**Background**

Coast, forest and pipeline patrols need live pictures from places with no runway. They want an electric unmanned aeroplane that takes off and lands vertically, cruises on its wing, and carries a zoom camera and a thermal camera. About 60 aircraft a year are planned.

**Goals**

- Payload of 1 kg for the stabilised camera unit, with room for cameras 0.2 kg heavier later.
- At least 75 minutes of cruise at 20 m/s or more, besides two minutes of hover.
- A view all round without unwinding, from 15° above the horizon to straight down, at 90°/s.
- Hover thrust of at least 1.7 times the take-off weight.
- Two people make it ready in ten minutes, with one hand tool at most.

**Constraints**

- Take-off mass 15 kg.
- Span up to 4 m. Dismantled for a van, no part is larger than 2.5 x 1.3 x 1.0 m.
- Standing on its feet, everything else clears the ground by 40 mm.
- Supply of 44.4 V from two of the service's own packs in series. Each is 22.2 V, 22 Ah, 206 x 91 x 61 mm and 2.46 kg.
- Flight loads of 3.8 g with a safety factor of 1.5, and landings at 3 g.
- Rain, dust, and -10 to 40 °C, with hours in the sun.
- Someone beside the aircraft and the remote pilot can each cut power to every propeller while the flight controls stay alive.
- Flight controls and data link run for 15 minutes after the main supply fails.
- Build cost below 15,000 euros without the cameras. All tooling together stays below 15,000 euros.

**Design reasoning**

**What the loads come to**

At 15 kg and 3.8 g the lift is 15 x 9.81 x 3.8 = 559 N. The fuselage carries a little of it, which leaves 260 N a wing, centred 780 mm from the middle. A 3 g landing puts about 60% on the front feet: 441 x 0.6 / 2 = 132 N each, and I design for 150 N. Each lift motor can give 85 N.

**Where four rotors go in cruise**

The simple layout has fixed rotors on booms. Cruise needs an estimated 10 A and hover 80 A. From 80% of 22 Ah, two minutes of hover take 2.7 Ah, and the remaining 14.9 Ah last 89 minutes. Four exposed motors of 56 x 44 mm add 324 Pa x 0.0099 m² = 3.2 N at 23 m/s. At 60% drive efficiency that is 2.8 A more, and cruise falls to 70 minutes before booms and stopped blades are counted. That misses 75, so the rotors stow inside the fuselage, at the cost of arms, drives and doors.

Each arm is 360 mm long and swings 50° out of a flank. Front arms fold forward and rear arms aft, so the balance point stays put. A parked 406 mm rotor ends 10 mm short of its bulkhead. An 18 inch rotor would hover on less power, but it would hit that bulkhead, and would pass the flank by only some 4 mm when out.

**Arms between two plates**

Full thrust gives 85 x 0.36 = 31 N m at each pivot. Two 7075 plates, 48 mm apart on two aluminium posts, take it from all four arms. The two 6900 bearings of a pivot have centres 37 mm apart and carry about 830 N each. The 25 x 23 carbon arm tube sees 85 x 288 mm = 24.5 N m at its socket, or 56 MPa.

Port and starboard arms mesh through 48-tooth gears, so one worm motor moves a pair and they cannot swing unevenly. Air at 23 m/s asks for roughly 1 N m an arm. The drive gives 3.5 N m a pair, 6.1 at peak, and swings in 3.7 s at full speed, but creeps over the last few degrees. The worm holds without power.

Each motor leans 6° about its arm. This presses the arm onto its outer stop. It also adds sin 6° x 420 mm = 44 mm of yaw lever to the rotor's own 1 N m / 44 N = 23 mm, nearly three times as much in all.

**Doors over the bays**

Each bay has a 1 mm ABS door on a carbon torque tube, turned by a servo in line with the hinge. Open doors lie partly under the rotors. In hover, rotor wash of 344 Pa on 0.008 m² gives about 0.2 N m. Full thrust nearly doubles that to 0.4, against 0.5 rated. The bays are drained, not sealed. Foam panes and bungs are there to keep spray out of the equipment rooms above.

**A wing that comes off**

A 3.6 m wing does not fit the van, so each half slides onto a 19.9 x 16 carbon joiner. A pin sets its incidence, a spring plunger latches it, and its plug mates on the way in.

The joiner carries 260 x 698 mm = 181 N m at the root. Alone it would see 403 MPa, or 604 with the safety factor, against about 600 for such tube. A 15.9 x 14 doubler, 300 mm long, lowers that to 472. At the doubler's ends the joiner alone carries 181 x 250 / 318 = 142 N m, which gives about 475. The tail, 1,152 mm across, stays on.

**Skins that the tooling budget allows**

Carbon laminate would be lighter, but six large shells would need lay-up and cure on every aircraft. Injection moulds for sides 1.77 m long would break the tooling limit. I use vacuum-formed ABS: 1.2 mm fuselage sides and 1 mm wing skins, on laser-cut plywood frames and ribs. Forming asks for draft, so the belly slopes 3° and the sides meet on the centre line over backing strips.

Small sculpted parts, tail surfaces and winglets are powder-printed PA12, which needs no tools at 60 a year. Most highly loaded fittings are aluminium, cut, turned or milled.

Over 30 K a wing skin grows 1,583 x 90e-6 x 30 = 4.3 mm, and carbon hardly at all. Each spar is therefore bonded at one place along the wing, and the other ribs slide on it.

**Legs, tail and pusher**

Each pair of legs is one bent 7075 bow, so landing bending passes from foot to foot below the belly. At its screw holes it sees 221 MPa.

Five 1 N m servos work ailerons, elevators and rudder. Full air pressure on an elevator gives 324 Pa x 0.023 m² x 22 mm = 0.16 N m, against 0.5 rated. The bought 1.5 kW pusher turns a 444 mm propeller behind the tail. It has power to spare over the 440 W of cruise for climbing.

**The camera ball**

Geared axes bring backlash into a zoomed picture. Pan and tilt therefore share one direct-drive module with a 0.1 N m motor. That holds 0.2 kg of extra camera up to 51 mm off the axis. A slip ring makes pan endless, and the tilt cable runs through the idle side.

**Power, leads and stopping**

A 150 A fuse sits between the packs, and each motor controller has its own 70 A fuse. Motor leads run inside the arm tubes, with a loose loop at each pivot. Two hoses join the air-speed probe to its sensor.

A switch in the nose, ahead of all rotors, and a remote stop lie in series in one control loop. It opens two main contactors, which follow each other in the plus lead. A by-pass ahead of both keeps controls and radio alive. A 14.8 V, 0.45 Ah pack backs them up: 6.7 Wh at 20 W lasts 20 minutes.

**Building and servicing it**

Plates, posts, main frames and arms come first, then floors, the other frames and doors. The sides close over them, followed by tail surfaces, pusher, nose and wings. Packs leave through the front hatch, which has two screws for one key. An arm comes out through its own door once its motor lead is disconnected and its pin, stop pin and pinion are removed.

**Check against the brief**

- Mass 15 kg: missed. I estimate 17.3 kg plus 0.9 kg of cables. Formed plastic in place of laminate, the price of the cost aim, is only part of it: the six skins weigh about 2.1 m² x 1.1 mm x 1.05 g/cm³ = 2.4 kg in all. Will you accept 18.2 kg, or pay for laminate and for a search for the rest of the 3.2 kg, which may not be found?
- Hover thrust 1.7: to be tested. Motor ratings give 338 N / 179 N = 1.9 at 18.2 kg, before losses on the open doors and under the wing. Full thrust draws 4 x 2,500 W / 44.4 V = 225 A, which the 150 A fuse passes only for seconds. The autopilot must therefore cut thrust back towards hover after two seconds above 150 A. Even 1.7 times the weight, 304 N, draws about 225 x (304 / 338)^1.5 = 192 A, so it too lasts only two seconds at a time. Whether the fuse also bears repeated bursts is to be tested. Hover torque is about 1 N m, the motor's continuous rating, so long hovers are out. Losing one rotor in hover loses the aircraft. The autopilot must therefore keep all flight on the rotors, up to the speed at which the wing carries, inside a zone cleared of people. Neither this nor the cut in thrust is in the model yet. The zone's radius is still missing, and has to be worked out from height, speed and wind before the first flight.
- Cruise 75 minutes at 20 m/s: to be tested. The sum gives 89 at 23 m/s, and the extra mass will take some of it. 75 minutes allow 14.9 Ah / 1.25 h = 11.9 A, and the current at 18.2 kg has still to be worked out.
- Payload 1 kg: open. The turret is counted in the 18.2 kg, so it is met only if you accept that mass. The extra 0.2 kg: to be tested. At the thermal camera, 33 mm off the tilt axis, it takes 0.065 of the motor's 0.1 N m, and the seals' friction comes on top.
- View: missed straight aft, where the legs and the pusher's blade tips stand in the picture, and the belly hides what lies above the horizon. It is missed obliquely aft too, where the outer wings and tailplane cross the picture: 1,200 mm out, the wing's leading edge stands only 12° above the horizon. Will you accept the legs, blade tips, belly, wings and tailplane in the view aft? Both whip antennas stand on the deck, since under the belly they would be in the picture too. Their range from there is to be tested. The turret's yoke has a recess in front of the thermal window. Without it, the yoke would cover about 14 mm of the window's 28 at full up tilt. Travel and speed are met, with endless pan, 20° up to 100° down, and 120°/s.
- Span and van: met at 3,604 mm. The largest part is 2,187 x 1,152 x 847 mm.
- Ground clearance: not shown. The unloaded ball clears by 49 mm, but under 18.2 kg the front legs give an estimated 5 mm and the rear 3.3. That tips the nose down and leaves 49 - 5 - 1.7 x 602 / 320 = 41 mm, against 40. The bending must be measured, and the legs lengthened if it is any greater.
- 3.8 g with 1.5: to be proof-loaded. At 18.2 kg the joiner reaches about 575 MPa of 600, and the wing's main spar, with some 108 N m at 15 kg, about 595 just past the joiner's end. Both margins are thin. The maker must confirm the tubes' strength, or their walls must be thickened.
- 3 g landing: to be tested. At 18.2 kg the bow sees about 237 MPa.
- Supply: met, with two of the service's packs in series, 2 x 22.2 = 44.4 V.
- Power cut from both places: met. Both act on two solid-state contactors in series, because that type can fail closed, and one alone would then leave the propellers live. Before each flight the remote pilot opens each alone and sees the volts behind them fall, or a failed one would hide behind the other.
- Back-up for 15 minutes, ten-minute set-up, rain, dust, cold and heat: to be tested. One key is enough for set-up.
- Cost: neither the build nor the tooling is costed, and both sums are due before release. Formed sheet, flat-cut frames, printed parts and shared modules serve it.

The model below has neither a lighter build nor a clear view aft. It must not be released until you have answered on both, and the radius of the cleared zone and both cost sums are worked out.

design.py (build123d, millimetres) builds the pieces and their assembly, and ends with product, the parts list, where each made piece names the folder of its shop programs. Its other words: bodies: what moves as one, the first standing still; joins: how the copies of a body hold; joints: a tree, each at 0 in the pose drawn; loops: pins that close a linkage; couples: gears, screws, belts and cables; cables: drawn only; order: each copy with the way it comes from, and how far; show: about six seconds of the product at work; yearly: how many are made in a year; spec: the ratings, loads, sizes and flows of such a product; drives: what moves each axis; tools: tool points with their payload; balances: it walks, flies, swims or balances. Part 1 of 6:

FILE: design.py
"""Fixed-wing VTOL surveillance aircraft in cruise form: its four lift rotors lie stowed behind doors in the flanks."""
import functools
import math
from bisect import bisect

from build123d import *


SIDES = (1, -1)  # port, starboard
UP, DOWN = (Align.CENTER, Align.CENTER, Align.MIN), (Align.CENTER, Align.CENTER, Align.MAX)
CLEAR = {2: 2.4, 2.2: 2.5, 2.5: 2.9, 3: 3.4, 4: 4.5, 6: 6.6}  # clearance holes
PILOT, INSERT_HOLE = 1.7, 4  # for 2.2 tapping screws; for M3 heat-set inserts
LEAD_IN, PRESS = 0.4, 0.01  # chamfer at seats and spigots; a bearing's seat is this much tight

# ---------------------------------------------------------------- outer form
HALF_WIDTH, BELLY, BELLY_RADIUS, BELLY_SLOPE = 82, 173, 28, 3  # the belly's slope is the draft of the formed sides
FUSELAGE = [  # y, deck, crease height, crease half-width, flank half-width, top of the flat flank, belly, belly radius, roundness
    (0, 262, 258, 5, 7, 252, 246, 4, 0.4),
    (10, 274, 264, 10, 17, 247, 230, 12, 0.25),
    (25, 292, 276, 17, 32, 242, 212, 23, 0.1),
    (50, 319, 297, 28, 51, 238, 196, 36, 0),
    (90, 353, 326, 42, 70, 236, 186, 42, 0),
    (140, 380, 351, 55, 79, 250, 182, 40, 0),
    (190, 398, 369, 64, HALF_WIDTH, 284, 178, 34, 0),
    (235, 409, 380, 70, HALF_WIDTH, 304, 174, 29, 0),
    (320, 421, 392, 76, HALF_WIDTH, 310, BELLY, BELLY_RADIUS, 0),
    (450, 434, 407, 80, HALF_WIDTH, 310, BELLY, BELLY_RADIUS, 0),
    (600, 447, 422, HALF_WIDTH, HALF_WIDTH, 310, BELLY, BELLY_RADIUS, 0),
    (790, 460, 437, HALF_WIDTH, HALF_WIDTH, 310, BELLY, BELLY_RADIUS, 0),
    (910, 460, 438, HALF_WIDTH, HALF_WIDTH, 310, BELLY, BELLY_RADIUS, 0),
    (1080, 453, 432, HALF_WIDTH, HALF_WIDTH, 310, BELLY, BELLY_RADIUS, 0),
    (1300, 440, 417, HALF_WIDTH, HALF_WIDTH, 310, BELLY, BELLY_RADIUS, 0),
    (1480, 425, 400, HALF_WIDTH, HALF_WIDTH, 310, BELLY, BELLY_RADIUS, 0),
    (1580, 413, 386, 76, 76, 310, 174, BELLY_RADIUS, 0),
    (1700, 396, 367, 64, 64, 310, 181, BELLY_RADIUS, 0.1),
    (1800, 380, 351, 53, 53, 310, 196, BELLY_RADIUS, 0.2),
    (1890, 362, 336, 43, 43, 306, 224, BELLY_RADIUS, 0.5),
    (1960, 345, 322, 36, 36, 302, 256, 30, 0.9),
    (2000, 337, 317, 33, 33, 302, 268, 30, 1),
    (2040, 333, 315, 31, 31, 302, 271, 29, 1)]
NOSE_SEAM, COWL_SEAM, TAIL_END, SIDE_SECTIONS = 190, 1962, FUSELAGE[-1][0], 71
SKIN, WING_SKIN, NOSE_WALL, FOIL_WALL = 1.2, 1.0, 1.6, 1.0  # sides, hatches and cowl; wing skins; printed nose; printed tail and tips
GLUE, SEAM, GAP = 0.15, 0.09, 0.6  # bond line; half the joint between two skins; gap round a cover
LINED, SEATED = SKIN + GLUE, SKIN + 0.05  # from the outer skin to what is bonded inside it; to what also bears on it
WING_LINED = WING_SKIN + GLUE

WING_AT, INCIDENCE = (0, 780, 411), 3.5  # the leading edge at the centre line
WING = [(0, 0, 210), (800, 0, 210), (1000, 5, 213), (1200, 21, 219), (1400, 49, 230), (1550, 76, 240), (1665, 101, 249)]  # x, leading edge, trailing edge
WING_FOIL, TAIL_FOIL, EDGE_LAND = (0.15, 0.02), (0.11, 0), 0.3  # thickness and camber of four-digit sections
WING_ROOT, WING_TIP, WING_SECTIONS = HALF_WIDTH + 0.4, WING[-1][0], 21
WING_JOINT = (330, 1.2, 0.15)  # x, width, depth: the line between the inner and the outer panel is scribed in one skin
WINGLET = [  # x, z, cant, leading edge, trailing edge, thickness
    (WING_TIP + GLUE, 0, 0, 101, 249, 0.15), (1700, 2, 5, 109, 251, 0.14), (1734, 8, 20, 120, 253, 0.12), (1761, 26, 50, 137, 255, 0.11),
    (1778, 56, 70, 160, 259, 0.1), (1790, 97, 79, 185, 267, 0.09), (1796, 135, 83, 207, 277, 0.08), (1800, 174, 85, 229, 287, 0.07)]
TIP_BLADE = [(1755, 22, -52, 172, 238, 0.08), (1797, -37, -52, 212, 272, 0.07)]

TAIL_Z = 336
TAILPLANE = [(40, 1660, 1811), (576, 1670, 1780)]  # x, leading edge, trailing edge
FIN = [(370, 1548, 1788), (847, 1747, 1826)]  # z, leading edge, trailing edge
DECK_BLOCK, DECK_BLOCK_TOP, DECK_BLOCK_FOIL = (211, 297), 455, (0.26, 0)
PITOT_Z, PITOT_TIP, PITOT_D, PITOT_LENGTH = 255, -69, 4, 95
PITOT_STATIC, PITOT_BARB = 24, 3  # from the tip to the static holes
WHIPS, WHIP_D, WHIP_LENGTH, SADDLE = (805, 895), 9, 106, (24, 6)  # on the level part of the deck, out of the cameras' view
AIR_INLET, GRILLE = (1290, 80, 24), (3, 18, 8)  # y, length, width, in the belly's seam; its grille's slots, their number, its rim
SEAM_STRIP, STRIP_SECTIONS = (24, 0.9), 31  # backs the seam between the sides, laps 12 on each, and is solvent-welded to them
STRIP_LINED = LINED + SEAM_STRIP[1] + GLUE

# ---------------------------------------------------------------- frames, bays and hatches
PLY, PLAY, TAB, TAB_X = 3, 0.1, 20, 38
PIVOT_Y, POST, POST_X = 850, 25.4, 56  # places in the two bays are measured from PIVOT_Y outward
MAIN_FRAME, FORMERS, BULKHEAD, FORMER_TOP = POST / 2, (72, 340), 623, 216  # an arm's hub slides out over the formers
BAY, BAY_SILL, BAY_HEAD, BAY_CORNER = (55.5, 620), 207.5, 297, 3.5
DOOR_SHEET, DOOR_GAP, SILL_GAP = 1, 1.5, 3  # a door's lower edge dips as it swings, and still clears the sill by 1.4
BAY_DRAINS, END_DRAINS, LIMBER = (40, 109, 211, 290, 450), (214, 1490, 1612, 1780), (8, 14)  # a drain between any two frames; diameter and x of the limber holes in them
DRAINS = [*END_DRAINS, PIVOT_Y, *(PIVOT_Y - y for y in BAY_DRAINS), *(PIVOT_Y + y for y in BAY_DRAINS[:-1])]  # the air inlet drains the rest of the rear bay
FLOOR_Z, KEEL_TABS, KEEL_LAP, KEEL_WAIST = 300, (245, 400, 590), 194, 222  # the keel bears on the leg frames, and on a main frame, at KEEL_LAP
FLOOR_TOP = FLOOR_Z + PLY
DECK_FRAMES, SEAL_LAND, HATCH_DROP, HATCH_CORNER = (670, 997), 8, 9, 9  # the deck stands out past each frame by SEAL_LAND
HATCHES = (90, NOSE_SEAM), (NOSE_SEAM, DECK_FRAMES[0] - SEAL_LAND), (DECK_FRAMES[1] + PLY + SEAL_LAND, PIVOT_Y + BULKHEAD - SEAL_LAND)
HATCH_SEAL = (7, 6, 1.2, 0.4)  # bonded under the opening's edge, its lip under the lid, thickness, and how far the lid presses the lip back
SILLS, SILL_RAIL = ((PIVOT_Y - BULKHEAD, DECK_FRAMES[0]), (DECK_FRAMES[1] + PLY, PIVOT_Y + BULKHEAD)), (10, 2)  # a rail under each hatch's sill: width, thickness
RAIL_DROPS = (19, 12), (12, 12)  # of each rail's ends, below the sill
SILL_FRAMES, SILL_BEAM, SILL_TAB = (415, 1238), (8, 4), 6  # a portal half way along each hatch: y; its beam below and above the rails' seats; its feet
PANE_CORNER, PANES = 14, {  # lightening windows between the rotor bays and the dry rooms, filled with closed-cell foam: size, place
    "Floor pane": ((56, 156), (40, 434)), "Pack pane": ((38, 104), (30, 614)), "Side pane": ((36, 64), (52, 952)), "Bulkhead pane": ((54, 58), (40, 259))}
AIR_FILTER, BUNG, FRAME_BUNG, SLIT = ((34, 150), (54, 1380)), (5, 0.4), 10, 0.5  # size, place; a foam bung's thickness, and its squeeze all round
LEDGE, LEDGE_DROP, GASKET = 7, 2.7, 2  # round the nose's opening: width, depth under the outer skin; its sponge tape is squeezed by a quarter
LUG_REACH, LUG_DROP, LUG_PEG, HATCH_SEAT = 14, 12, (8, 5, -6), 7.5  # the peg's width, height and middle
GNSS_Y, GNSS, SHELF_Z = 238, (16, 30), 228
HINGE_X, HINGE_Z, HINGE_WIDTH, DOOR_TUBE, DOOR_SWING = 75.3, 216, 5, (6, 4), 90
HINGE_PEGS, HINGE_DROOP = (18, 27), 15  # from the hinge; the block slopes down inboard, under the way of an arm's hub
DOOR_SERVO, DOOR_RIBS, DOOR_CRANK = 54, (63, 608, 4), 13  # first, last, count; where the servo's arm is screwed to the first rib
DOOR_HUB, DOOR_BLADE, DOOR_FOOT, DOOR_STIFFENER = (10.4, 6), 1.6, (40, 70, 10), 5  # a rib's hub: diameter, width; its foot: from, to, width; the stiffener's depth
DOOR_SEAL = (9, 4, 1.1)  # a drip lip of soft foam: height, thickness, and how far the shut door presses it back; the bays are drained, not sealed
TAIL_OPENING, TAIL_CORNER, TAIL_RAIL, TAIL_SCREWS = ((1632, 1762), (234, 302)), 5, (15, 1.6), (84, 58)  # a cover in each flank, for the tail's servos

# ---------------------------------------------------------------- legs: each pair is one bow, so that their bending stays out of the belly
LEGS, LEG_SHEET, LEG_RADIUS, LEG_BEND = (725, 1045), 4.76, 24, 58
LEG_FLANGE, LEG_BASE, LEG_STRUT, LEG_WIDTHS, LEG_WAIST = 54, (-18, 50), 166, (16, 10), 42
LEG_SCREWS, FOOT_SOLE, FOOT_WALL, FOOT_HEIGHT = [(27, -7), (27, 39)], 2, 0.8, 8
LEG_WINDOW, LEG_SKIN_HOLE = (42, 32, 8), 5  # under the belly: half its length, width, corner
LEG_FRAME, LEG_FRAME_WEB, LEG_FRAME_TOP, LEG_NUT_SEAT = 14, 2.2, 203, 5  # a channel inside the belly, over each pair of screws

# ---------------------------------------------------------------- lift arms
PIVOT_X, PIVOT_OFF, ARM_Z, ARM, ARM_SWING = 36, 50, 241, 360, 50
ARM_TUBE, TUBE_FROM, TUBE_TO, SOCKET, SOCKET_BORE = (25, 23), 32, 323, 28.6, 25.1
ROOT_SOCKET, MOUNT_SOCKET, ARM_BOLT, BOLT_HOLE = 40, 26, 13, 3.1  # depths; an M3 cross bolt this far from each mouth pins and clocks the bonded tube
CANT = 6  # each motor leans outboard about its arm: its thrust triples the yaw torque, and presses the arm against its outer stop
CLEVIS, CLEVIS_PLATE, CLEVIS_HALF, CLEVIS_REACH, CLEVIS_HOLE = (216, 264), 3.04, 55, 64, 13
CLEVIS_TOP = CLEVIS[1] + CLEVIS_PLATE
POST_SCREWS, FRAME_SCREWS = [(-6.5, 7), (-6.5, -7)], [(6, 12), (6, 36)]  # in the post's ends; in its sides
DOWEL, DOWEL_X = (5, 10), POST_SCREWS[0][0]  # one in each end of each post, in one reamed hole: they line up the two plates' pivot holes
SOCKET_FLATS = (44, 24)  # root and mount are eight-sided over this length from their mouths
PIVOT_BEARING, PIVOT_SEATS = (10, 22, 6, 13.8, 14.3), (-22.5, 14.5)  # 6900: bore, outside, width, between the rings
HUB, HUB_FOOT, HUB_LIP, HUB_STEP, SPIGOT, LEAD_WAY, LEAD_HOLE = 30, -24, 19, 24, 26, 18, (22, 10)
MODULE, GEAR_TEETH, PINION_TEETH, BACKLASH, GEAR_Z, GEAR_FACE = 1.5, 48, 18, 0.1, 17, 4
GEAR_TURN = 90 / GEAR_TEETH  # a quarter pitch, so that two like gears mesh
GEAR_SCREWS, GEAR_THREAD, STOP_RADIUS, STOP_PIN, MAGNET_ANGLE = [(19.5, 7), (19.5, -7)], 7, 27, 4, -110
PINION_X, PINION_FACE, PINION_HUB = 4, 5, (16, 7.5)
CROSS_SCREW, CROSS_HOLE, CROSS_Z = 2.5, 2.6, -4  # through the pinion's hub and the worm's shaft
PINION_Y = PIVOT_OFF + math.sqrt((MODULE * (GEAR_TEETH + PINION_TEETH) / 2) ** 2 - (PIVOT_X - PINION_X) ** 2)
WORM_BOX, WORM_END, WORM_CAN, WORM_SHAFT, WORM_HOLES = (46, 32, 25), 14.5, (24.4, 31), (6, 18), [(x, y) for x in (8, -25) for y in (9, -9)]
MOUNT_PLATE, MOUNT_WIDTH, MOUNT_WALL, MOTOR_BOSS, MOTOR_HOLES = 4, 42, 3, 12, 30  # four M4 on a 30 circle
MOTOR_SEAT = MOUNT_PLATE - SOCKET / 2
MOUNT_LEAD = (9, -7.8)  # diameter and height of the hole that holds the motor's cable down, under the bell's rim
LIFT_MOTOR, ROTOR_RADIUS, ROTOR_PITCH, ROTOR_HUB, ROTOR_SCREWS = (56, 44), 203, 140, (28, 8), 9
ROTOR_PAD, PAD_RADIUS = (29, 29, 10), 170  # reach from the keel's middle, height, thickness; a pad stands beside each stowed blade

# ---------------------------------------------------------------- servos and linkages
SERVO, SERVO_AXIS, SERVO_LUGS, SERVO_LUG_Z = (30, 10, 33), 6, (10, -28), -10  # 10 mm wing servo
HORN, HORN_Z, HORN_THICK, LINK, LINK_Z, WIRE, WIRE_BEND, WIRE_LEG = 18, 4, 2, 60, 9, 2, 3, 9
HINGE_ROD, END_GAP, COVE_GAP, COLLAR, COLLAR_SCREW = 4, 1, 0.8, (6, 3.5), (2, 3)  # DIN 705
HINGE_LAND, HINGE_BORE, GLUE_HOLE, HORN_HOLE = (16, 6), HINGE_ROD + 0.2, 1.5, WIRE + 0.03  # a flap is hollow, and bears on its rod in short lands; the horns are reamed

# ---------------------------------------------------------------- inside of the wing and tail, in their own frames
SPAR, SPAR_AT, SPAR_END, JOINER, JOINER_REACH = (22, 20), (70, 4), 1030, (19.9, 16), 400
JOINER_NOSE = (14, 8, 10)  # the cone's tip and length, its spigot; the joiner is bonded in the fuselage, and only the wing's root rib limits the wing's way in
JOINER_DOUBLER, DOUBLER_REACH = (JOINER[1] - 0.1, 14), 150  # bonded in the joiner, past both wing roots, where it bends most
OUTER_SPAR, OUTER_SPAR_LINE = (12, 10), ((795, 17, 2.3), (1672, 136, 2.3))
RIBS = {"Root rib": (WING_ROOT, 125), "Mid rib": (461, 797, 800), "Taper rib": (1017, 1020), "Outer rib": (1420,)}  # doubled where they join the two spars
WEB, WEB_GAP, WEB_HOLES, LEAD_Y, PLUG_SLEEVE = 1, 0.5, (0.6, 0.8), 124, 15  # a web stands clear of its spar; its holes' size and pitch, in heights of the web
PLUG_AT, PLUG_D, PIN_AT, PIN_D, PIN_GROOVE, ROOT_BLOCK = (108, 6.5), 12, (140, 3), 8, (4, 5), (26, 8, 30)  # the plug lies off the line of spar and pin: a wing fits one way only
ROOT_X, LATCH_X = HALF_WIDTH - LINED - ROOT_BLOCK[0] / 2, (sum(RIBS["Root rib"]) + PLY) / 2
LATCH_BLOCK, LATCH_BOSS, LATCH_SEAT, LATCH_HOLE = 21, 20, -10.1, 9.6  # the hole is 0.4 under the knurl of the bush, which is melted in
LATCH_BUSH = (9.7, 8, 6)  # outside, thread, length; its knurl, 10 across, is left off
PIN_SLOT, PIN_LAND, PIN_RELIEF = (9.4, 8.05), 18, 12  # the wing's pin sets the incidence only: its slot leaves 0.7 each way along the chord
AILERON, AILERON_END, AILERON_LINE, AILERON_SWING, AILERON_LINK, KNUCKLE = 1200, 1657, ((1188, 169, 2.3), (1672, 212, 2.3)), 20, 1290, (1440, 8)
SERVO_BAY, SERVO_OPENING, SERVO_CORNER, SERVO_BAY_AT, COVER_SCREWS = (66, 62), (58, 54), 5, (9, -20), [(-13, -38), (31, -38), (-13, 1), (31, 1)]
TAIL_RINGS, TAIL_TUBE, TAIL_TUBE_Y, TAIL_TUBE_REACH = (1598, 1768), (10, 8), 1700, 330
ELEVATOR_Y, ELEVATOR_END, ELEVATOR_LINK, TAIL_SWING = 1752, 560, 43, 25
RUDDER_AT, RUDDER_LEAN, RUDDER_END, RUDDER_LINK = (0, 1728, 392), 9.5, 790, -18
TAIL_KNUCKLE, ELEVATOR_KNUCKLES, RUDDER_KNUCKLES, ROD_ROOM = (7, 6), (205, 383), (110, 255), 4  # diameter, length; along the hinges; behind a rod's tip
RUDDER_DOG, DOG_ENDS, DOG_SCREW = (9, 22, 5), (3, 17), (-4, 15, 10)  # hub, reach, thickness; along the hinge; where the head of its screw bears
FIN_RODS, FIN_ROD_FOOT = [((8, 6), -32, 300), ((6, 4), -115, 100)], -48  # tube, ahead of the hinge, top
SPINE, FIN_WEB_Y, FIN_TONGUE, FIN_SCREW = 2.4, 1694, (-25, -13, 16), (-3.6, -19, 9)  # the tongue's front, back and top; where the head of its screw bears

# ---------------------------------------------------------------- pusher
THRUST_Z, PUSHER_RADIUS, PUSHER_ANGLE, PUSHER_PITCH, SPINNER = 302, 222, 20, 254, (60, 74)
MOTOR_WALL_Y, MOTOR_WALL, PUSHER_MOTOR, PUSHER_SHAFT, BACKPLATE, PUSHER_HUB = 1976, 3.04, (50, 58), 8, (2042, 24), (28, 12)
COWL_LAP, WALL_SCREWS, WALL_HUB, WALL_ARM, WALL_POST = 28, 58, 42, 11, (8, 10)  # four M3 on a 58 circle; the posts' width and length
COWL_SCREW_Y, GILLS, GILL = 1967.5, (30, 60, 90, 120, 150), (2018, 32, 9)  # degrees round the underside; y, length, width

# ---------------------------------------------------------------- turret
TURRET_Y, BALL_Z, BALL_RADIUS, BALL_FLAT, BALL_GAP, FACE_SEAM = 123, 116, 67, 55, 1, -40
NECK, NECK_TOP, NECK_SKIRT, CHEEK = 110, 84, 52, 58  # heights above the ball's centre
SIGHT = (19, 46, 2)  # the yoke's recess for the thermal camera's view at full up tilt: half its width, its top over the tilt axis, its wall
WINDOWS = [(50, -14, -51), (28, 29, -46)]  # diameter, height, seat: zoom, thermal
CAMERAS = [(32, 68, 40, 30, 10, 44), (21, 24, 21, 20, 0, 21.5)]  # width, length, height, lens, set back from the window, aperture
TILT, BALL_WALL, CHEEK_WALL, TILT_STOP = (-20, 100), 1.6, 4, 26
AXIS_HOUSING, AXIS_BEARING, AXIS_LIP, AXIS_BORE = (48, 31), (17, 26, 5, 19.9, 20.4), 1.5, 13  # 6803
STATOR, STATOR_Z, AXIS_FLANGE, AXIS_SCREWS, FLANGE_SCREWS, BOARD_SCREWS = (40, 25.5, 8), 17, (29, 6), 38, 23, 44  # frameless 40 x 8
TURRET_PLATE, TURRET_HOLES, DAMPER = 2.28, 70, (10, 10)  # four M3 on a 70 square
FACE_SCREWS = [(x, z) for x in (44.5, -44.5) for z in (16, -16)]
BALL_MOUTH, FACE_SPIGOT, FACE_RING, RING_GROOVE = (87, 7), (79.6, 6.8), (82, 3), (82.4, 1.6, 3.9)  # bore, length; the O-ring 82 x 3 between them; its groove's floor, start, width
FELT, DESICCANT = (29.6, 24, 1.2), (12.8, 18)  # a greased washer behind each tilt flange, squeezed to 1; a drying cartridge stops the tilt shaft's bore
CAMERA_WEB, CAMERA_SCREWS = 16, [(-8, -14), (18, -14), (-22, 29), (-10, 29)]
CONVERTER, CONVERTER_Z = (13, 10, 3), 13  # the thermal camera's 5 V supply lies on the cameras' web, over the tilt axis
TRIM, TRIM_SEAT, TRIM_ANGLE = (19.05, 10), 63.5, 22  # a brass slug behind the cameras balances the ball
ENCODER_RING, ENCODER_CHIP = (27, 2.6), (11.3, 4, 5)  # outside, height; the reader's radius and sizes, 0.4 over both tracks

# ---------------------------------------------------------------- equipment on the floors
PACK, PACK_Y, PACK_STOP, STRAPS, STRAP = (61, 206, 91), 655, 9, (570, 640), (20, 1.5)  # PACK_Y puts the balance point at 29% of the mean chord
PACK_PAD = (12, 8, 10)  # foam at the front stop: free length, height, length beside a pack of nominal size
BACKUP, BACKUP_AT, BACKUP_STRAP = (63, 26, 16), (-44, 250), 10  # the flight controls' own pack
SOCKET_Z, FUSE_Z, SOCKET_BODY, SOCKET_POLES, PLUG_OUT = 420, 418, (26, 13), 13, 22  # QS8
SOCKETS, FUSE_HOLDER, FUSE_LEADS = [(52, SOCKET_Z), (-52, SOCKET_Z)], (58, 18, 18), 10
BOARD, BOARD_CORNER, BOARD_Y, BOARD_HOLES, SPACER = (88, 150, 1.6), 3, 1095, (78, 140), 8
BOARD_PADS = {  # plus, minus, from the board's middle
    "battery": ((10, -66), (-10, -66)), "controller 1": ((-38, -41), (-38, -32)), "controller 2": ((38, -41), (38, -32)),
    "controller 3": ((17, 69), (26, 69)), "controller 4": ((-26, 69), (-17, 69)), "controller 5": ((-4.5, 69), (4.5, 69)),
    "front worm": ((-38.5, -19),), "rear worm": ((38.5, -19),), "flight regulator": ((-38.7, 2),), "door regulator": ((38.7, 2),), "servo rail": ((-38.7, 29),), "payload": ((38.7, 29),),
    "radio": ((-20.5, 40.5),), "autopilot": ((0, 40.5),), "back-up": ((-38.7, 55),), "by-pass": ((38.7, 54),)}
WIRE_HOLES = {"battery": 4.4, **{f"controller {k}": 3 for k in range(1, 6)}}
CONTROLLER, HEAT_SINK, CONTROLLERS = (30, 68, 9), (24, 60, 9), [(-61, 1066), (61, 1066), (61, 1200), (-61, 1200), (0, 1420)]  # the first four reach through the floor into the rotors' bay
TRAY, TRAY_Y, TRAY_HOLES, TRAY_DAMPER, RADIO_Y, TURRET_CONTROL_Y = (76, 116), 1235, (60, 100), (12, 14), 1340, 300
TRAY_WINDOW = (32, 72)  # it lightens the tray; the autopilot is bonded on its rim
AIRSPEED_AT, MONITOR, MONITORS = (50, 270), (22, 44, 9), [(-39, 300), (-64, 300)]
REGULATOR, REGULATORS, CONTACTOR, CONTACTOR_AT, CONTACTOR_LEAD = (25, 55, 12), [(-62, 1272), (62, 1272)], (64, 34, 18), (0, 412), 20
SECOND_CONTACTOR = -34  # x; it sits ahead of the same frame, and its lead comes through the frame's starboard hole
SWITCH_AT, SWITCH_WELL = (-63, 160, 285), 26  # the arming switch, sunk in the nose's starboard flank, ahead of all rotors


# ---------------------------------------------------------------- curves of the skin
def blend(rows, at):
    """The row at that station, on curves through the given rows that never overshoot them."""
    steps = [b[0] - a[0] for a, b in zip(rows, rows[1:])]
    rates = [[(v - u) / h for u, v in zip(a, b)] for a, b, h in zip(rows, rows[1:], steps)]
    slopes = [rates[0], *([2 * p * q / (p + q) if p * q > 0 else 0 for p, q in zip(a, b)] for a, b in zip(rates, rates[1:])), rates[-1]]
    k = min(max(bisect([r[0] for r in rows], at) - 1, 0), len(steps) - 1)
    t, h = (at - rows[k][0]) / steps[k], steps[k]
    return [(1 + 2 * t) * (1 - t) ** 2 * a + t * (1 - t) ** 2 * h * p + t * t * (3 - 2 * t) * b + t * t * (t - 1) * h * q
            for a, b, p, q in zip(rows[k], rows[k + 1], slopes[k], slopes[k + 1])][1:]


def stations(start, end, count):
    return [start + (end - start) * k / (count - 1) for k in range(count)]


def graded(start, end, count):
    """Stations that lie closer together toward both ends."""
    return [start + (end - start) * (t / 2 + (1 - math.cos(math.pi * t)) / 4) for t in stations(0, 1, count)]


def deck(y):
    return blend(FUSELAGE, y)[0]


def sill(y):
    return blend(FUSELAGE, y)[1] - HATCH_DROP


def seam(y, where):
    """The height of the sides' seam on the deck (1) or under the belly (-1)."""
    return blend(FUSELAGE, y)[0 if where > 0 else 5]


def closed(*runs):
    """A wire through runs of edges that all lead the same way round, with straight lines across the gaps."""
    edges = []
    for run, following in zip(runs, runs[1:] + runs[:1]):
        edges += run
        if (run[-1] @ 1 - following[0] @ 0).length > 1e-5:
            edges.append(Edge.make_line(run[-1] @ 1, following[0] @ 0))
    return Wire(edges)


def half_outline(y, inset=0.0, start=0.0, side=1, back=False):
    """Edges of one side of the fuselage at y, from x = start on the deck round to the belly (back: the other way), inset from the skin."""
    top, crease, narrow, wide, flat, belly, radius, full = blend(FUSELAGE, y)
    drop, lean = top - crease, crease - flat
    corners = [Vector(x, y, z) for x, z in (
        (0, top), (narrow * (0.64 - 0.21 * full), top - drop * (0.2 - 0.15 * full)), (narrow, crease),
        (narrow + 0.15 * (wide - narrow), crease - 0.6 * lean - 0.3 * lean * full), (wide, flat + 0.35 * lean * (1 - full) + 0.05 * lean * full), (wide, flat),
        (wide, belly + wide * math.tan(math.radians(BELLY_SLOPE))), (0, belly))]
    ways = [(b - a).normalized() for a, b in zip(corners, corners[1:])]
    inward = [Vector(w.Z, 0, -w.X) for w in ways]
    bend = {k: math.tan(math.radians(ways[k - 1].get_angle(ways[k])) / 2) for k in (1, 2, 6)}
    shoulder = (corners[2] - corners[1]).length
    reach = {1: shoulder * (0.3 + 0.18 * full), 2: shoulder * (0.15 + 0.33 * full), 6: radius * bend[6]}
    points = [p + (m + n) * (inset / (1 + m.dot(n))) for p, m, n in zip(corners, inward[:1] + inward, inward + inward[-1:])]
    arcs = {}
    for k in bend:
        run = max(reach[k] - inset * bend[k], 0.25 * reach[k])
        a, b = points[k] - ways[k - 1] * run, points[k] + ways[k] * run
        centre = a + inward[k - 1] * (run / bend[k])
        arcs[k] = [a, centre + (points[k] - centre).normalized() * (run / bend[k]), b]
    first, last = (p + w * ((start - p.X) / w.X) for p, w in ((points[0], ways[0]), (points[7], ways[6])))
    runs = [[first, arcs[1][0]], arcs[1], [arcs[1][2], arcs[2][0]], arcs[2], [arcs[2][2], *points[3:6]], [points[5], arcs[6][0]], arcs[6], [arcs[6][2], last]]
    order, draw = -1 if back else 1, {2: Edge.make_line, 3: Edge.make_three_point_arc, 4: Edge.make_bezier}
    return [draw[len(run)](*(Vector(side * p.X, y, p.Z) for p in run[::order])) for run in runs[::order]]


def outline(y, inset=0.0):
    return closed(half_outline(y, inset), half_outline(y, inset, side=-1, back=True))


def hull_section(y, inset=LINED):
    """The fuselage's section as a flat sketch: x across, y up."""
    return Plane.XZ.offset(-y).to_local_coords(Face(outline(y, inset)))


def flank_at(y, z):
    """Half the width that is free inside the skins at that height."""
    return max(point.X for point in outline(y, LINED).intersect(Plane.XY.offset(z)))


@functools.cache
def hull(start, end, inset=0.0, count=8):
    """The fuselage between two stations as one solid."""
    return Solid.make_loft([outline(y, inset) for y in stations(start, end, count)])


def foil_point(lead, trail, foil, side, root, inset=0.0):
    """Chordwise place and height on the upper (1) or lower (-1) surface, at root squared of the chord."""
    def surface(r):
        share = r * r
        half = 5 * foil[0] * (0.2969 * r - 0.126 * share - 0.3516 * share ** 2 + 0.2843 * share ** 3 - 0.1015 * share ** 4)
        camber = foil[1] * (1 - ((share - 0.4) / (0.4 if share < 0.4 else 0.6)) ** 2)
        return Vector(lead + (trail - lead) * share, (trail - lead) * (camber + side * half) + side * EDGE_LAND * share)

    way = (surface(root + 1e-4) - surface(max(root - 1e-4, 0))).normalized() if root else Vector(0, side)
    return surface(root) + Vector(way.Y, -way.X) * (inset * side)


def foil_root(lead, trail, foil, side, inset, height, low, high):
    """Where, between two roots, the surface passes that height over the chord line."""
    for _ in range(24):
        middle = (low + high) / 2
        low, high = (middle, high) if foil_point(lead, trail, foil, side, middle, inset).Y * side > height else (low, middle)
    return low


def foil_points(lead, trail, foil, side, inset=0.0, land=0.4, front=None, back=None):
    """Points on one surface from front to back; an inset surface ends where it is land from the chord line."""
    last = foil_root(lead, trail, foil, side, inset, land, 0.55, 1) if inset else 1
    low, high = (math.sqrt((y - lead) / (trail - lead)) for y in (front or lead, back or trail))
    return [foil_point(lead, trail, foil, side, root, inset) for root in stations(low, min(high, last), 13)]


def foil_edge(plane, points):
    return Edge.make_spline([plane.from_local_coords(p) for p in points], parameters=list(range(len(points))))


def foil_wire(plane, lead, trail, foil, inset=0.0, front=None, back=None):
    """A section on a plane whose x runs aft and whose y is the upper side; front and back cut it square."""
    upper, lower = (foil_points(lead, trail, foil, side, inset, front=front, back=back) for side in SIDES)
    return closed([foil_edge(plane, upper[::-1])], [foil_edge(plane, lower)]) if front else closed([foil_edge(plane, upper[::-1] + lower[1:])])


def hinge_nose(lead, trail, foil, hinge):
    """Centre and radius of a control surface's round nose."""
    upper, lower = (foil_points(lead, trail, foil, side, front=hinge)[0] for side in SIDES)
    return (upper + lower) / 2, (upper - lower).length / 2


def flap_wire(plane, lead, trail, foil, hinge, inset=0.0):
    upper, lower = (foil_points(lead, trail, foil, side, inset, front=hinge) for side in SIDES)
    centre, radius = hinge_nose(lead, trail, foil, hinge)
    nose = Edge.make_three_point_arc(*(plane.from_local_coords(p) for p in (upper[0], centre - Vector(radius - inset, 0), lower[0])))
    return closed([foil_edge(plane, upper[::-1]), nose, foil_edge(plane, lower)])


def cove_wire(plane, lead, trail, foil, hinge):
    """The room that a control surface swings in."""
    centre, radius = hinge_nose(lead, trail, foil, hinge)
    lip, cove = radius / 2 + 1, radius + COVE_GAP
    mouth = math.sqrt(cove ** 2 - lip ** 2)
    points = [plane.from_local_coords(centre + Vector(u, v)) for u, v in ((-lip, mouth), (-cove, 0), (-lip, -mouth), (-lip, -25), (90, -25), (90, 25), (-lip, 25))]
    return closed([Edge.make_three_point_arc(*points[:3]), *(Edge.make_line(a, b) for a, b in zip(points[2:], points[3:]))])


def flap_room(plane, lead, trail, foil, hinge):
    return flap_wire(plane, lead, trail, foil, hinge, FOIL_WALL)


def fixed_room(plane, lead, trail, foil, hinge):
    return foil_wire(plane, lead, trail, foil, FOIL_WALL, lead + 4, hinge - hinge_nose(lead, trail, foil, hinge)[1] - COVE_GAP - FOIL_WALL)


def whole_wire(plane, lead, trail, foil, hinge):
    return foil_wire(plane, lead, trail, foil)


def span_plane(x, z=0.0, cant=0.0, side=1):
    """The plane of a section at x on that wing, whose span leans up by cant."""
    up = Vector(-side * math.sin(math.radians(cant)), 0, math.cos(math.radians(cant)))
    return Plane((side * x, 0, z), (0, 1, 0), Vector(0, 1, 0).cross(up))


def level_plane(z):
    return Plane((0, 0, z), (0, 1, 0), (0, 0, -1))


def on_line(line, x, side=1):
    """The point at x on a straight line of the port wing, or its mirror image."""
    return Vector(side * x, *blend(line, x))


def wing_station(x, side):
    return span_plane(x, side=side), *blend(WING, x), WING_FOIL, on_line(AILERON_LINE, x).Y


def tail_station(x, side):
    return span_plane(x, TAIL_Z, side=side), *blend(TAILPLANE, x), TAIL_FOIL, ELEVATOR_Y


def fin_station(z, side=1):
    return level_plane(z), *blend(FIN, z), TAIL_FOIL, RUDDER_AT[1] + (z - RUDDER_AT[2]) * math.tan(math.radians(RUDDER_LEAN))


def span_loft(wire, station, start, end, side=1, count=2):
    return Solid.make_loft([wire(*station(at, side)) for at in stations(start, end, count)])


def wing_loft(start, end, side, inset=0.0, count=4):
    return Solid.make_loft([foil_wire(*wing_station(x, side)[:4], inset) for x in stations(start, end, count)])


def tip_loft(rows, side, inset=0.0):
    return Solid.make_loft([foil_wire(span_plane(x, z, cant, side), lead, trail, (thick, WING_FOIL[1] * (1 - cant / 90) * (cant >= 0)), inset, inset and lead + 4)
                            for x, z, cant, lead, trail, thick in rows])


# ---------------------------------------------------------------- frames that place things
def frame(origin, x, z):
    return Location(Plane(origin, x, z))


def at(place, *point):
    """A point of that frame, in the product."""
    return tuple(round(v, 3) for v in (place * Pos(*point)).position)


def way(place, *direction):
    """A direction of that frame, in the product."""
    return tuple(round(v, 5) for v in (place * Pos(*direction)).position - place.position)


def upright(y):
    """A frame sheet that stands from y aft."""
    return frame((0, y + PLY, 0), (1, 0, 0), (0, -1, 0))


def polar(radius, angle):
    return radius * math.cos(math.radians(angle)), radius * math.sin(math.radians(angle))


def circle_of(diameter, count=4, first=45):
    return [polar(diameter / 2, first + 360 * k / count) for k in range(count)]


def corners_of(width, length, y=0):
    return [(s * width / 2, y + t * length / 2) for s in SIDES for t in SIDES]


def mirrored(*points):
    return [(side * x, y) for x, y in points for side in SIDES]


def aslant(length, width):
    """Turns a long piece onto the diagonal of the printer's room."""
    return Rot(0, -45, 0) * frame((0, 0, 0), length, Vector(length).cross(Vector(width))).inverse()


def aileron_link(side):
    along = on_line(AILERON_LINE, WING_TIP, side) - on_line(AILERON_LINE, AILERON, side)
    return frame(on_line(AILERON_LINE, AILERON_LINK, side), (0, 0, -1), along)


def servo_place(link, hand, turn):
    return link * Location((0, hand * LINK, -LINK_Z), (0, 0, turn))


def servo_plane(side):
    """At the aileron servo's shaft: x toward the hinge, y along it."""
    link = aileron_link(side)
    return Plane(at(link, 0, -side * LINK, 0), way(link, 0, side, 0), (0, 0, -side))


def lug_place(y, toward):
    """The top of the lug under a hatch's end at y."""
    return Location((0, y - toward * LUG_REACH, deck(y - toward * LUG_REACH) - LUG_DROP), (0, 0, 90 - 90 * toward))


def rail_ends(k):
    return [(y, sill(y) - drop) for y, drop in zip(SILLS[k], RAIL_DROPS[k])]


def sill_place(k, side=1):
    """The underside of a sill's rail: x outboard, y along it."""
    fore, aft = (Vector(0, y, z) for y, z in rail_ends(k))
    return frame(fore, (1, 0, 0), Vector(1, 0, 0).cross(aft - fore)) * (Location() if side > 0 else Location((0, 0, SILL_RAIL[1]), (0, 180, 0)))


def tail_cover_place(side):
    """The middle of a tail cover's inner face: x aft along the flank, z outward."""
    fore, aft = (Vector(side * (blend(FUSELAGE, y)[3] - SKIN), y, sum(TAIL_OPENING[1]) / 2) for y in TAIL_OPENING[0])
    return frame((fore + aft) / 2, aft - fore, (aft - fore).cross(Vector(0, 0, side)))


def pinion_turn():
    """Sets the pinion's teeth in the gear's gaps, with its cross screw facing down the bay."""
    line, pitch = math.degrees(math.atan2(PINION_Y - PIVOT_OFF, PINION_X - PIVOT_X)), 360 / PINION_TEETH
    past = (line - 90 - GEAR_TURN) % (360 / GEAR_TEETH)
    return 80 + (line + 180 + past * GEAR_TEETH / PINION_TEETH + pitch / 2 - 80) % pitch


OVER = Rot(180, 0, 0)
WING_FRAME = Location(WING_AT, (-INCIDENCE, 0, 0))
RUDDER_FRAME = Location(RUDDER_AT, (-RUDDER_LEAN, 0, 0))
THRUST = Location((0, MOTOR_WALL_Y, THRUST_Z), (-90, 0, 0))
PROP = THRUST * Location((0, 0, BACKPLATE[0] - MOTOR_WALL_Y), (0, 0, -PUSHER_ANGLE))
ENDS = [Location((0, PIVOT_Y, 0), (0, 0, 180)), Location((0, PIVOT_Y, 0))]  # front bay, rear bay
BAYS = [(end, side) for end in ENDS for side in SIDES]  # front starboard, front port, rear port, rear starboard
ARMS = [end * Location((side * PIVOT_X, PIVOT_OFF, ARM_Z), (0, 0, 90)) for end, side in BAYS]
MOUNTS = [arm * Location((ARM, 0, 0), (side * CANT, 0, 0)) for arm, (end, side) in zip(ARMS, BAYS)]
LIFTS = [mount * Pos(0, 0, MOTOR_SEAT) for mount in MOUNTS]
WORMS = [end * frame((PINION_X, PINION_Y, CLEVIS_TOP), (0, -1, 0), (0, 0, -1)) for end in ENDS]
PINIONS = [end * Location((PINION_X, PINION_Y, ARM_Z + GEAR_Z + (GEAR_FACE - PINION_FACE) / 2), (0, 0, pinion_turn())) for end in ENDS]
POSTS = [Location((0, PIVOT_Y, CLEVIS[0]), (0, 0, 90 - 90 * side)) * Pos(POST_X, 0, 0) for side in SIDES]
STOP_PINS = [(side * (PIVOT_X - polar(STOP_RADIUS, ARM_SWING / 2)[1]), PIVOT_OFF - polar(STOP_RADIUS, ARM_SWING / 2)[0]) for side in SIDES]
DOOR_SERVOS = [end * frame((side * HINGE_X, DOOR_SERVO, HINGE_Z), (0, 0, -1), (0, 1, 0)) for end, side in BAYS]
LINKS = [  # hinge frame, the side on which the servo lies, the turn of its case: ailerons, elevators, rudder
    *((WING_FRAME * aileron_link(side), -side, -90 * side) for side in SIDES),
    *((frame((side * ELEVATOR_LINK, ELEVATOR_Y, TAIL_Z), (0, -1, 0), (side, 0, 0)), side, -90 * side) for side in SIDES),
    (RUDDER_FRAME * Pos(0, 0, RUDDER_LINK), -1, 90)]
SERVOS = [servo_place(*link) for link in LINKS]
LUGS = [lug_place(y, toward) for hatch in HATCHES for y, toward in zip(hatch, (-1, 1))]  # the first three are part of the nose
TAIL_COVERS = [tail_cover_place(side) for side in SIDES]
BELLIES = {side: Location((0, 0, BELLY), (0, -side * BELLY_SLOPE, 0)) for side in SIDES}
BALL = Pos(0, TURRET_Y, BALL_Z)
PAN_AXIS = Pos(0, TURRET_Y, SHELF_Z - DAMPER[1])
TILT_AXIS, IDLE_AXIS = (BALL * frame((side * (BALL_FLAT - CHEEK_WALL), 0, 0), (0, 0, 1), (-side, 0, 0)) for side in SIDES)
AXES = [PAN_AXIS, TILT_AXIS]
SPAR_YZ, PLUG_YZ, PIN_YZ = (at(WING_FRAME, 0, *point)[1:] for point in (SPAR_AT, PLUG_AT, PIN_AT))
LATCHES = [WING_FRAME * Pos(side * LATCH_X, PIN_AT[0], LATCH_SEAT) * OVER for side in SIDES]
TRIM_FRAME = Rot(90 + TRIM_ANGLE, 0, 0) * Pos(0, 0, -TRIM_SEAT)  # about the ball's centre
SPAN_PRINT, FIN_PRINT = aslant((1, 0, 0), (0, 1, 0)), aslant((0, 0, 1), (0, 1, 0))
HATCH_PRINTS = [aslant((0, end - start, deck(end) - deck(start)), (1, 0, 0)) for start, end in HATCHES]
LEG_ROWS = [leg + y for leg in LEGS for x, y in LEG_SCREWS]
STRIPS = {  # from, to, on the deck (1) or in the belly (-1); the leg frames and their bows bridge the seam between them
    "Front belly strip": (PIVOT_Y - BULKHEAD, LEG_ROWS[0] - LEG_FRAME / 2, -1), "Middle belly strip": (LEG_ROWS[1] + LEG_FRAME / 2, LEG_ROWS[2] - LEG_FRAME / 2, -1),
    "Rear belly strip": (LEG_ROWS[3] + LEG_FRAME / 2, PIVOT_Y + BULKHEAD, -1), "Deck strip": (DECK_FRAMES[0] + PLY, DECK_FRAMES[1], 1),
    "Tail belly strip": (PIVOT_Y + BULKHEAD + PLY, COWL_SEAM - COWL_LAP, -1), "Tail deck strip": (PIVOT_Y + BULKHEAD + PLY, COWL_SEAM - COWL_LAP, 1)}
STRIP_FRAMES = {  # y along each strip, z out of the fuselage
    name: frame((0, start, seam(start, where)), (where, 0, 0), Vector(where, 0, 0).cross(Vector(0, end - start, seam(end, where) - seam(start, where))))
    for name, (start, end, where) in STRIPS.items()}


# ---------------------------------------------------------------- features
def profile(*points):
    """A half section of radii and heights, to revolve about z."""
    with BuildSketch(Plane.XZ) as half:
        Polygon(*points, align=None)
    return half.sketch


def boss(d, start, end, mode=Mode.ADD):
    run = Vector(end) - Vector(start)
    with Locations(Plane(start, z_dir=run)):
        Cylinder(d / 2, run.length, align=UP, mode=mode)


def bore(d, start, end):
    boss(d, start, end, Mode.SUBTRACT)


def lead_in(d, mouth, inward):
    """The chamfer at the mouth of a bore."""
    with Locations(Plane(mouth, z_dir=inward)):
        Cone(d / 2 + LEAD_IN, d / 2, LEAD_IN, align=UP, mode=Mode.SUBTRACT)


def block(low, high, mode=Mode.ADD):
    with Locations((Vector(low) + Vector(high)) / 2):
        Box(*(abs(b - a) for a, b in zip(low, high)), mode=mode)


def pierce(d, *points):
    with Locations(*points):
        Circle(d / 2, mode=Mode.SUBTRACT)


def slots(width, height, *points, radius=0):
    with Locations(*points):
        if radius:
            RectangleRounded(width, height, radius, mode=Mode.SUBTRACT)
        else:
            Rectangle(width, height, mode=Mode.SUBTRACT)


def laid(part, turn):
    """The piece as it lies in the printer."""
    with BuildPart() as printed:
        add(part.transform_shape(Plane(turn).reverse_transform), clean=False)
    return printed.part


# ---------------------------------------------------------------- standard parts
def hex_socket(across, top, depth):
    with BuildSketch(Plane.XY.offset(top)) as socket:
        RegularPolygon(across / 2, 6, major_radius=False)
    extrude(socket.sketch, amount=-depth, mode=Mode.SUBTRACT)


def make_cap_screw(d, length):
    head, key = {2: (3.8, 1.5), 2.5: (4.5, 2), 3: (5.5, 2.5)}[d]  # ISO 4762
    with BuildPart() as screw:
        revolve(profile((0, -length), (d / 2, -length), (d / 2, 0), (head / 2, 0), (head / 2, 0.9 * d), (head / 2 - 0.25, d), (0, d)), Axis.Z)
        hex_socket(key, d, d / 2)
    return screw.part


def make_button_screw(d, length):
    head, high, key = {2.5: (4.7, 1.4, 1.5), 3: (5.7, 1.65, 2), 4: (7.6, 2.2, 2.5), 6: (10.5, 3.3, 4)}[d]  # ISO 7380
    with BuildPart() as screw:
        revolve(profile((0, -length), (d / 2, -length), (d / 2, 0), (head / 2, 0), (head / 2, 0.15 * high), (0.42 * head, 0.6 * high), (0.24 * head, high), (0, high)), Axis.Z)
        hex_socket(key, high, 0.6 * high)
    return screw.part


SUNK_HEADS = {3: 6.72, 4: 8.96}  # ISO 10642


def make_sunk_screw(d, length):
    with BuildPart() as screw:
        revolve(profile((0, -length), (d / 2, -length), (d / 2, (d - SUNK_HEADS[d]) / 2), (SUNK_HEADS[d] / 2, 0), (0, 0)), Axis.Z)
        hex_socket(0.5 + d / 2, 0, 0.4 * d)
    return screw.part


def make_tapping_screw(length):
    with BuildPart() as screw:
        revolve(profile((0, -length), (0.2, -length), (1.1, 1.76 - length), (1.1, 0), (2.1, 0), (2.1, 1), (1.4, 1.83), (0, 1.83)), Axis.Z)
        with Locations((0, 0, 1.83)):
            Box(2.2, 0.5, 1.6, mode=Mode.SUBTRACT)
            Box(0.5, 2.2, 1.6, mode=Mode.SUBTRACT)
    return screw.part


def make_set_screw(d, length):
    with BuildPart() as screw:
        revolve(profile((0, -length), (d / 2 - 0.36, -length), (d / 2, 0.36 - length), (d / 2, 0), (0, 0)), Axis.Z)
        hex_socket(d / 2, 0, d / 2)
    return screw.part


def make_nut(d, across, high, collar=0.0):
    with BuildPart() as nut:
        with BuildSketch():
            RegularPolygon(across / 2, 6, major_radius=False)
        extrude(amount=high)
        if collar:
            Cylinder(0.46 * across, collar, align=UP)
        Hole(d / 2)
    return nut.part


def make_ring(outer, inner, length):
    """Tubes, rods, washers, pins, panes and rings, standing on z = 0."""
    with BuildPart() as ring:
        Cylinder(outer / 2, length, align=UP)
        if inner:
            Hole(inner / 2)
    return ring.part


def make_o_ring(bore, cord):
    with BuildPart() as ring:
        Torus((bore + cord) / 2, cord / 2)
    return ring.part

def make_collar():
    with BuildPart() as collar:
        Cylinder(COLLAR[0] / 2, COLLAR[1], align=UP)
        Hole(WIRE / 2)
        bore(COLLAR_SCREW[0], (0, 0, COLLAR[1] / 2), (COLLAR[0], 0, COLLAR[1] / 2))
    return collar.part


def make_insert():
    with BuildPart() as insert:
        Cylinder(INSERT_HOLE / 2, 5, align=DOWN)
        Hole(1.5)
    return insert.part


def make_circlip():
    inner = 8.1  # DIN 471 17 x 1, on its groove's floor
    with BuildPart() as clip:
        with BuildSketch():
            with Locations((0, 0.46)):
                Circle(inner + 1.84)
            with Locations(*mirrored((3.35, -9))):
                Rectangle(3.4, 6)
            Circle(inner + 3.8, mode=Mode.INTERSECT)
            Circle(inner, mode=Mode.SUBTRACT)
            slots(3.3, 10, (0, -9))
            pierce(1.7, *mirrored((3.35, -9.6)))
        extrude(amount=1)
    return clip.part


def make_damper():
    with BuildPart() as damper:
        Cylinder(DAMPER[0] / 2, DAMPER[1], align=UP)
        bore(3, (0, 0, 0), (0, 0, 4.5))
        bore(3, (0, 0, DAMPER[1]), (0, 0, DAMPER[1] - 4.5))
    return damper.part


def make_tray_damper():
    """A hollow silicone ball between two tapped ends; its inside is left out."""
    d, high = TRAY_DAMPER
    with BuildPart() as damper:
        Cylinder(4, high, align=UP)
        with Locations((0, 0, high / 2)):
            Sphere(d / 2)
        bore(3, (0, 0, 0), (0, 0, 4.5))
        bore(3, (0, 0, high), (0, 0, high - 4.5))
    return damper.part


def make_foot():
    with BuildPart() as foot:
        Box(LEG_SHEET + 2 * FOOT_WALL, LEG_WIDTHS[1] + 2 * FOOT_WALL, FOOT_HEIGHT, align=UP)
        fillet(foot.edges().group_by(Axis.Z)[0] + foot.edges().filter_by(Axis.Z), FOOT_WALL)
        with Locations((0, 0, FOOT_SOLE)):
            Box(LEG_SHEET, LEG_WIDTHS[1], FOOT_HEIGHT, align=UP, mode=Mode.SUBTRACT)
    return foot.part


def make_plunger_body():
    with BuildPart() as body:
        Cylinder(4, LATCH_BUSH[2], align=DOWN)
        with BuildSketch():
            RegularPolygon(5, 6, major_radius=False)
        extrude(amount=4)
        Hole(2.03)
    return body.part


def make_plunger_pin():
    with BuildPart() as pin:
        revolve(profile((0, -11), (1.7, -11), (2, -10.7), (2, 4.3), (7, 4.3), (7, 8), (10.5, 12), (10, 14.5), (5, 16.2), (0, 16.5)), Axis.Z)
    return pin.part


def make_toggle():
    with BuildPart() as switch:
        block((-6.5, -4, -13), (6.5, 4, -3))
        block((-5, -0.4, -18.1), (5, 0.4, -13))
        revolve(profile((0, -3), (3, -3), (3, 5), (1.35, 5), (1.6, 13.5), (1, 14.7), (0, 14.7)), Axis.Z)
    return switch.part


# ---------------------------------------------------------------- bought units
def make_servo_case():
    length, thick, high = SERVO
    with BuildPart() as case:
        block((SERVO_AXIS - length, -thick / 2, -high), (SERVO_AXIS, thick / 2, 0))
        fillet(case.edges().filter_by(Axis.Z), 1)
        with BuildSketch(Plane.XY.offset(SERVO_LUG_Z)):
            with Locations((sum(SERVO_LUGS) / 2, 0)):
                SlotCenterToCenter(SERVO_LUGS[0] - SERVO_LUGS[1], 6)
            pierce(CLEAR[2.2], *((x, 0) for x in SERVO_LUGS))
        extrude(amount=2)
        bore(5.06, (0, 0, 0), (0, 0, -6))
    return case.part


def make_servo_arm():
    with BuildPart() as arm:
        boss(5, (0, 0, -5.9), (0, 0, 1))
        boss(7, (0, 0, 0.2), (0, 0, HORN_Z + HORN_THICK))
        with BuildSketch(Plane.XY.offset(HORN_Z)):
            with Locations((HORN / 2, 0)):
                SlotCenterToCenter(HORN, 6)
            pierce(WIRE + 0.06, (HORN, 0))
            pierce(2, (DOOR_CRANK, 0))
        extrude(amount=HORN_THICK)
        hex_socket(2, HORN_Z + HORN_THICK, 1.2)
    return arm.part


def make_worm_gearbox():
    with BuildPart() as gearbox:
        with Locations((WORM_END - WORM_BOX[0] / 2, 0, 0)):
            Box(*WORM_BOX, align=DOWN)
        fillet(gearbox.edges().filter_by(Axis.Z), 3)
        Cylinder(5, 0.8, align=UP)
        Hole(WORM_SHAFT[0] / 2 + 0.05)
        for x, y in WORM_HOLES:
            bore(3, (x, y, 0), (x, y, -5))
    return gearbox.part


def make_worm_can():
    back, middle = WORM_END - WORM_BOX[0] - WORM_CAN[1], -WORM_BOX[2] / 2
    with BuildPart() as can:
        boss(WORM_CAN[0], (back + WORM_CAN[1], 0, middle), (back, 0, middle))
        fillet(can.faces().sort_by(Axis.X)[0].edges(), 1.5)
        boss(9.8, (back, 0, middle), (back - 2.4, 0, middle))
        with Locations((back - 4, 8, middle), (back - 4, -8, middle)):
            Box(8, 0.5, 2.8)
    return can.part


def make_worm_shaft():
    d, out = WORM_SHAFT
    cross = CLEVIS_TOP - PINIONS[0].position.Z - CROSS_Z
    with BuildPart() as shaft:
        boss(d, (0, 0, -WORM_BOX[2]), (0, 0, out))
        chamfer(shaft.edges().filter_by(GeomType.CIRCLE), 0.4)
        bore(CROSS_HOLE, (-d, 0, cross), (d, 0, cross))
    return shaft.part


def make_outrunner_stator(d, high):
    with BuildPart() as stator:
        revolve(profile((4.05, 0), (20, 0), (20, 6.5), (9, 6.5), (9, 9), (d / 2 - 4, 9), (d / 2 - 4, high - 10), (4.05, high - 10)), Axis.Z)
        with Locations((0, 0, 8)):
            with PolarLocations(d / 2 - 4, 12):
                Box(16, 1.5, high, align=UP, mode=Mode.SUBTRACT)  # between the coils
        for x, y in circle_of(MOTOR_HOLES):
            bore(4, (x, y, 0), (x, y, 6.5))
    return stator.part


def outrunner_bell(d, high):
    revolve(profile((0, 0.5), (4, 0.5), (4, high - 9.8), (8, high - 9.8), (8, high - 7), (d / 2 - 3.5, high - 7), (d / 2 - 3.5, 7.5), (d / 2, 7.5),
                    (d / 2, high - 7), (d / 2 - 5, high - 3), (14, high - 2), (14, high), (0, high)), Axis.Z)
    with Locations((0, 0, high - 8)):
        with PolarLocations(d / 2 - 8, 6, 30):
            Cylinder(2.8, 9, align=UP, mode=Mode.SUBTRACT)  # cooling holes


def make_lift_bell():
    high = LIFT_MOTOR[1]
    with BuildPart() as bell:
        outrunner_bell(*LIFT_MOTOR)
        boss(4, (0, 0, high), (0, 0, high + 5))
        for side in SIDES:
            bore(3, (0, side * ROTOR_SCREWS, high), (0, side * ROTOR_SCREWS, high - 7))
    return bell.part


SHAFT_END = sum(BACKPLATE) + 30 - MOTOR_WALL_Y


def make_pusher_bell():
    seat = BACKPLATE[0] - MOTOR_WALL_Y
    with BuildPart() as bell:
        outrunner_bell(*PUSHER_MOTOR)
        revolve(profile((0, PUSHER_MOTOR[1]), (8, PUSHER_MOTOR[1]), (8, seat - 4), (13, seat - 3), (13, seat), (PUSHER_SHAFT / 2, seat), (PUSHER_SHAFT / 2, SHAFT_END), (0, SHAFT_END)), Axis.Z)
        bore(3, (0, 0, SHAFT_END), (0, 0, SHAFT_END - 10))
    return bell.part


BLADE = [(0.04, 0.075, 0.42), (0.13, 0.095, 0.25), (0.25, 0.14, 0.15), (0.4, 0.16, 0.11), (0.55, 0.148, 0.09), (0.7, 0.122, 0.08), (0.85, 0.088, 0.07), (1, 0.03, 0.07)]  # radius and chord in radii, thickness


def propeller(radius, pitch, hub, hand):
    """Two blades along x on a hub that stands on z = 0; hand 1 turns anticlockwise to pull toward +z."""
    sections = []
    for share, chord, thick in BLADE:
        angle = math.atan(pitch / (2 * math.pi * radius * share)) * min(1, (share / 0.3) ** 2)
        aft = Vector(0, -hand * math.cos(angle), -math.sin(angle))
        sections.append(foil_wire(Plane((share * radius, 0, hub[1] / 2), aft, (-hand, 0, 0)), -0.45 * chord * radius, 0.55 * chord * radius, (thick, 0.02)))
    Cylinder(hub[0] / 2, hub[1], align=UP)
    with PolarLocations(0, 2):
        add(Solid.make_loft(sections))


def make_lift_rotor(hand):
    with BuildPart() as rotor:
        propeller(ROTOR_RADIUS, ROTOR_PITCH, ROTOR_HUB, hand)
        Hole(2.03)
        with Locations((0, ROTOR_SCREWS), (0, -ROTOR_SCREWS)):
            Hole(1.6)
    return rotor.part


def make_pusher():
    with BuildPart() as pusher:
        propeller(PUSHER_RADIUS, PUSHER_PITCH, PUSHER_HUB, 1)
        Hole(PUSHER_SHAFT / 2 + 0.03)
    return pusher.part


def make_torque_stack():
    with BuildPart() as stack:
        Cylinder(STATOR[0] / 2, STATOR[2], align=UP)
        Hole(STATOR[1] / 2)
        with PolarLocations(STATOR[1] / 2, 12):
            Box(2.4, 1.2, STATOR[2], align=UP, mode=Mode.SUBTRACT)
    return stack.part


def make_torque_windings():
    with BuildPart() as windings:
        for z, out in ((0, -1), (STATOR[2], 1)):
            revolve(profile((14, z), (18.5, z), (18.5, z + 2.5 * out), (17.4, z + 3.6 * out), (15.1, z + 3.6 * out), (14, z + 2.5 * out)), Axis.Z)
    return windings.part


def make_torque_rotor():
    with BuildPart() as rotor:
        boss(STATOR[1] - 0.8, (0, 0, -2), (0, 0, STATOR[2] + 2))
        Hole(AXIS_BEARING[0] / 2)
        with PolarLocations(STATOR[1] / 2 - 0.4, 14):
            Box(4.2, 0.5, 4 * STATOR[2], mode=Mode.SUBTRACT)  # between the magnets
    return rotor.part


def make_axis_board():
    with BuildPart() as board:
        with BuildSketch():
            Circle(AXIS_HOUSING[0] / 2)
            pierce(AXIS_BORE, (0, 0))
            pierce(CLEAR[2], *circle_of(BOARD_SCREWS, 3, 0))
        extrude(amount=1.2)
        with Locations((0, 0, 1.2)):
            with PolarLocations(16, 3, 60):
                Box(6, 7, 1, align=UP)  # processor, driver, plug
        with Locations((0, ENCODER_CHIP[0])):
            Box(ENCODER_CHIP[2], ENCODER_CHIP[1], 1, align=DOWN)
    return board.part


def make_slip_ring():
    with BuildPart() as capsule:
        revolve(profile((0, 2), (10, 2), (10, 0), (6.2, 0), (6.2, -19), (2.55, -19), (2.55, -17), (4.55, -17), (4.55, -4), (0, -4)), Axis.Z)
    return capsule.part


def make_slip_ring_rotor():
    with BuildPart() as rotor:
        revolve(profile((0, -23), (2.5, -23), (2.5, -16.95), (4.5, -16.95), (4.5, -4.05), (0, -4.05)), Axis.Z)
    return rotor.part


def make_camera(k):
    """k = 0: the zoom camera; 1: the thermal camera. Built about the ball's centre."""
    (d, z, seat), (width, length, high, lens, back, aperture) = WINDOWS[k], CAMERAS[k]
    front, glass = back - 28, back + seat + 1
    with BuildPart() as camera:
        block((-width / 2, front, z - high / 2), (width / 2, front + length, z + high / 2))
        fillet(camera.edges().filter_by(Axis.Y), 2)
        boss(lens, (0, front, z), (0, glass, z))
        bore(lens - 5, (0, glass, z), (0, glass + 2, z))
        for y, z in CAMERA_SCREWS[2 * k:2 * k + 2]:
            bore(2.5, (-width / 2, y, z), (6 - width / 2, y, z))
    return camera.part


def make_whip():
    with BuildPart() as whip:
        revolve(profile((0, -WHIP_LENGTH), (3, -WHIP_LENGTH), (WHIP_D / 2, 2 - WHIP_LENGTH), (WHIP_D / 2, -4), (5.5, -3), (5.5, 0), (3, 0), (3, 13), (0, 13)), Axis.Z)
    return whip.part
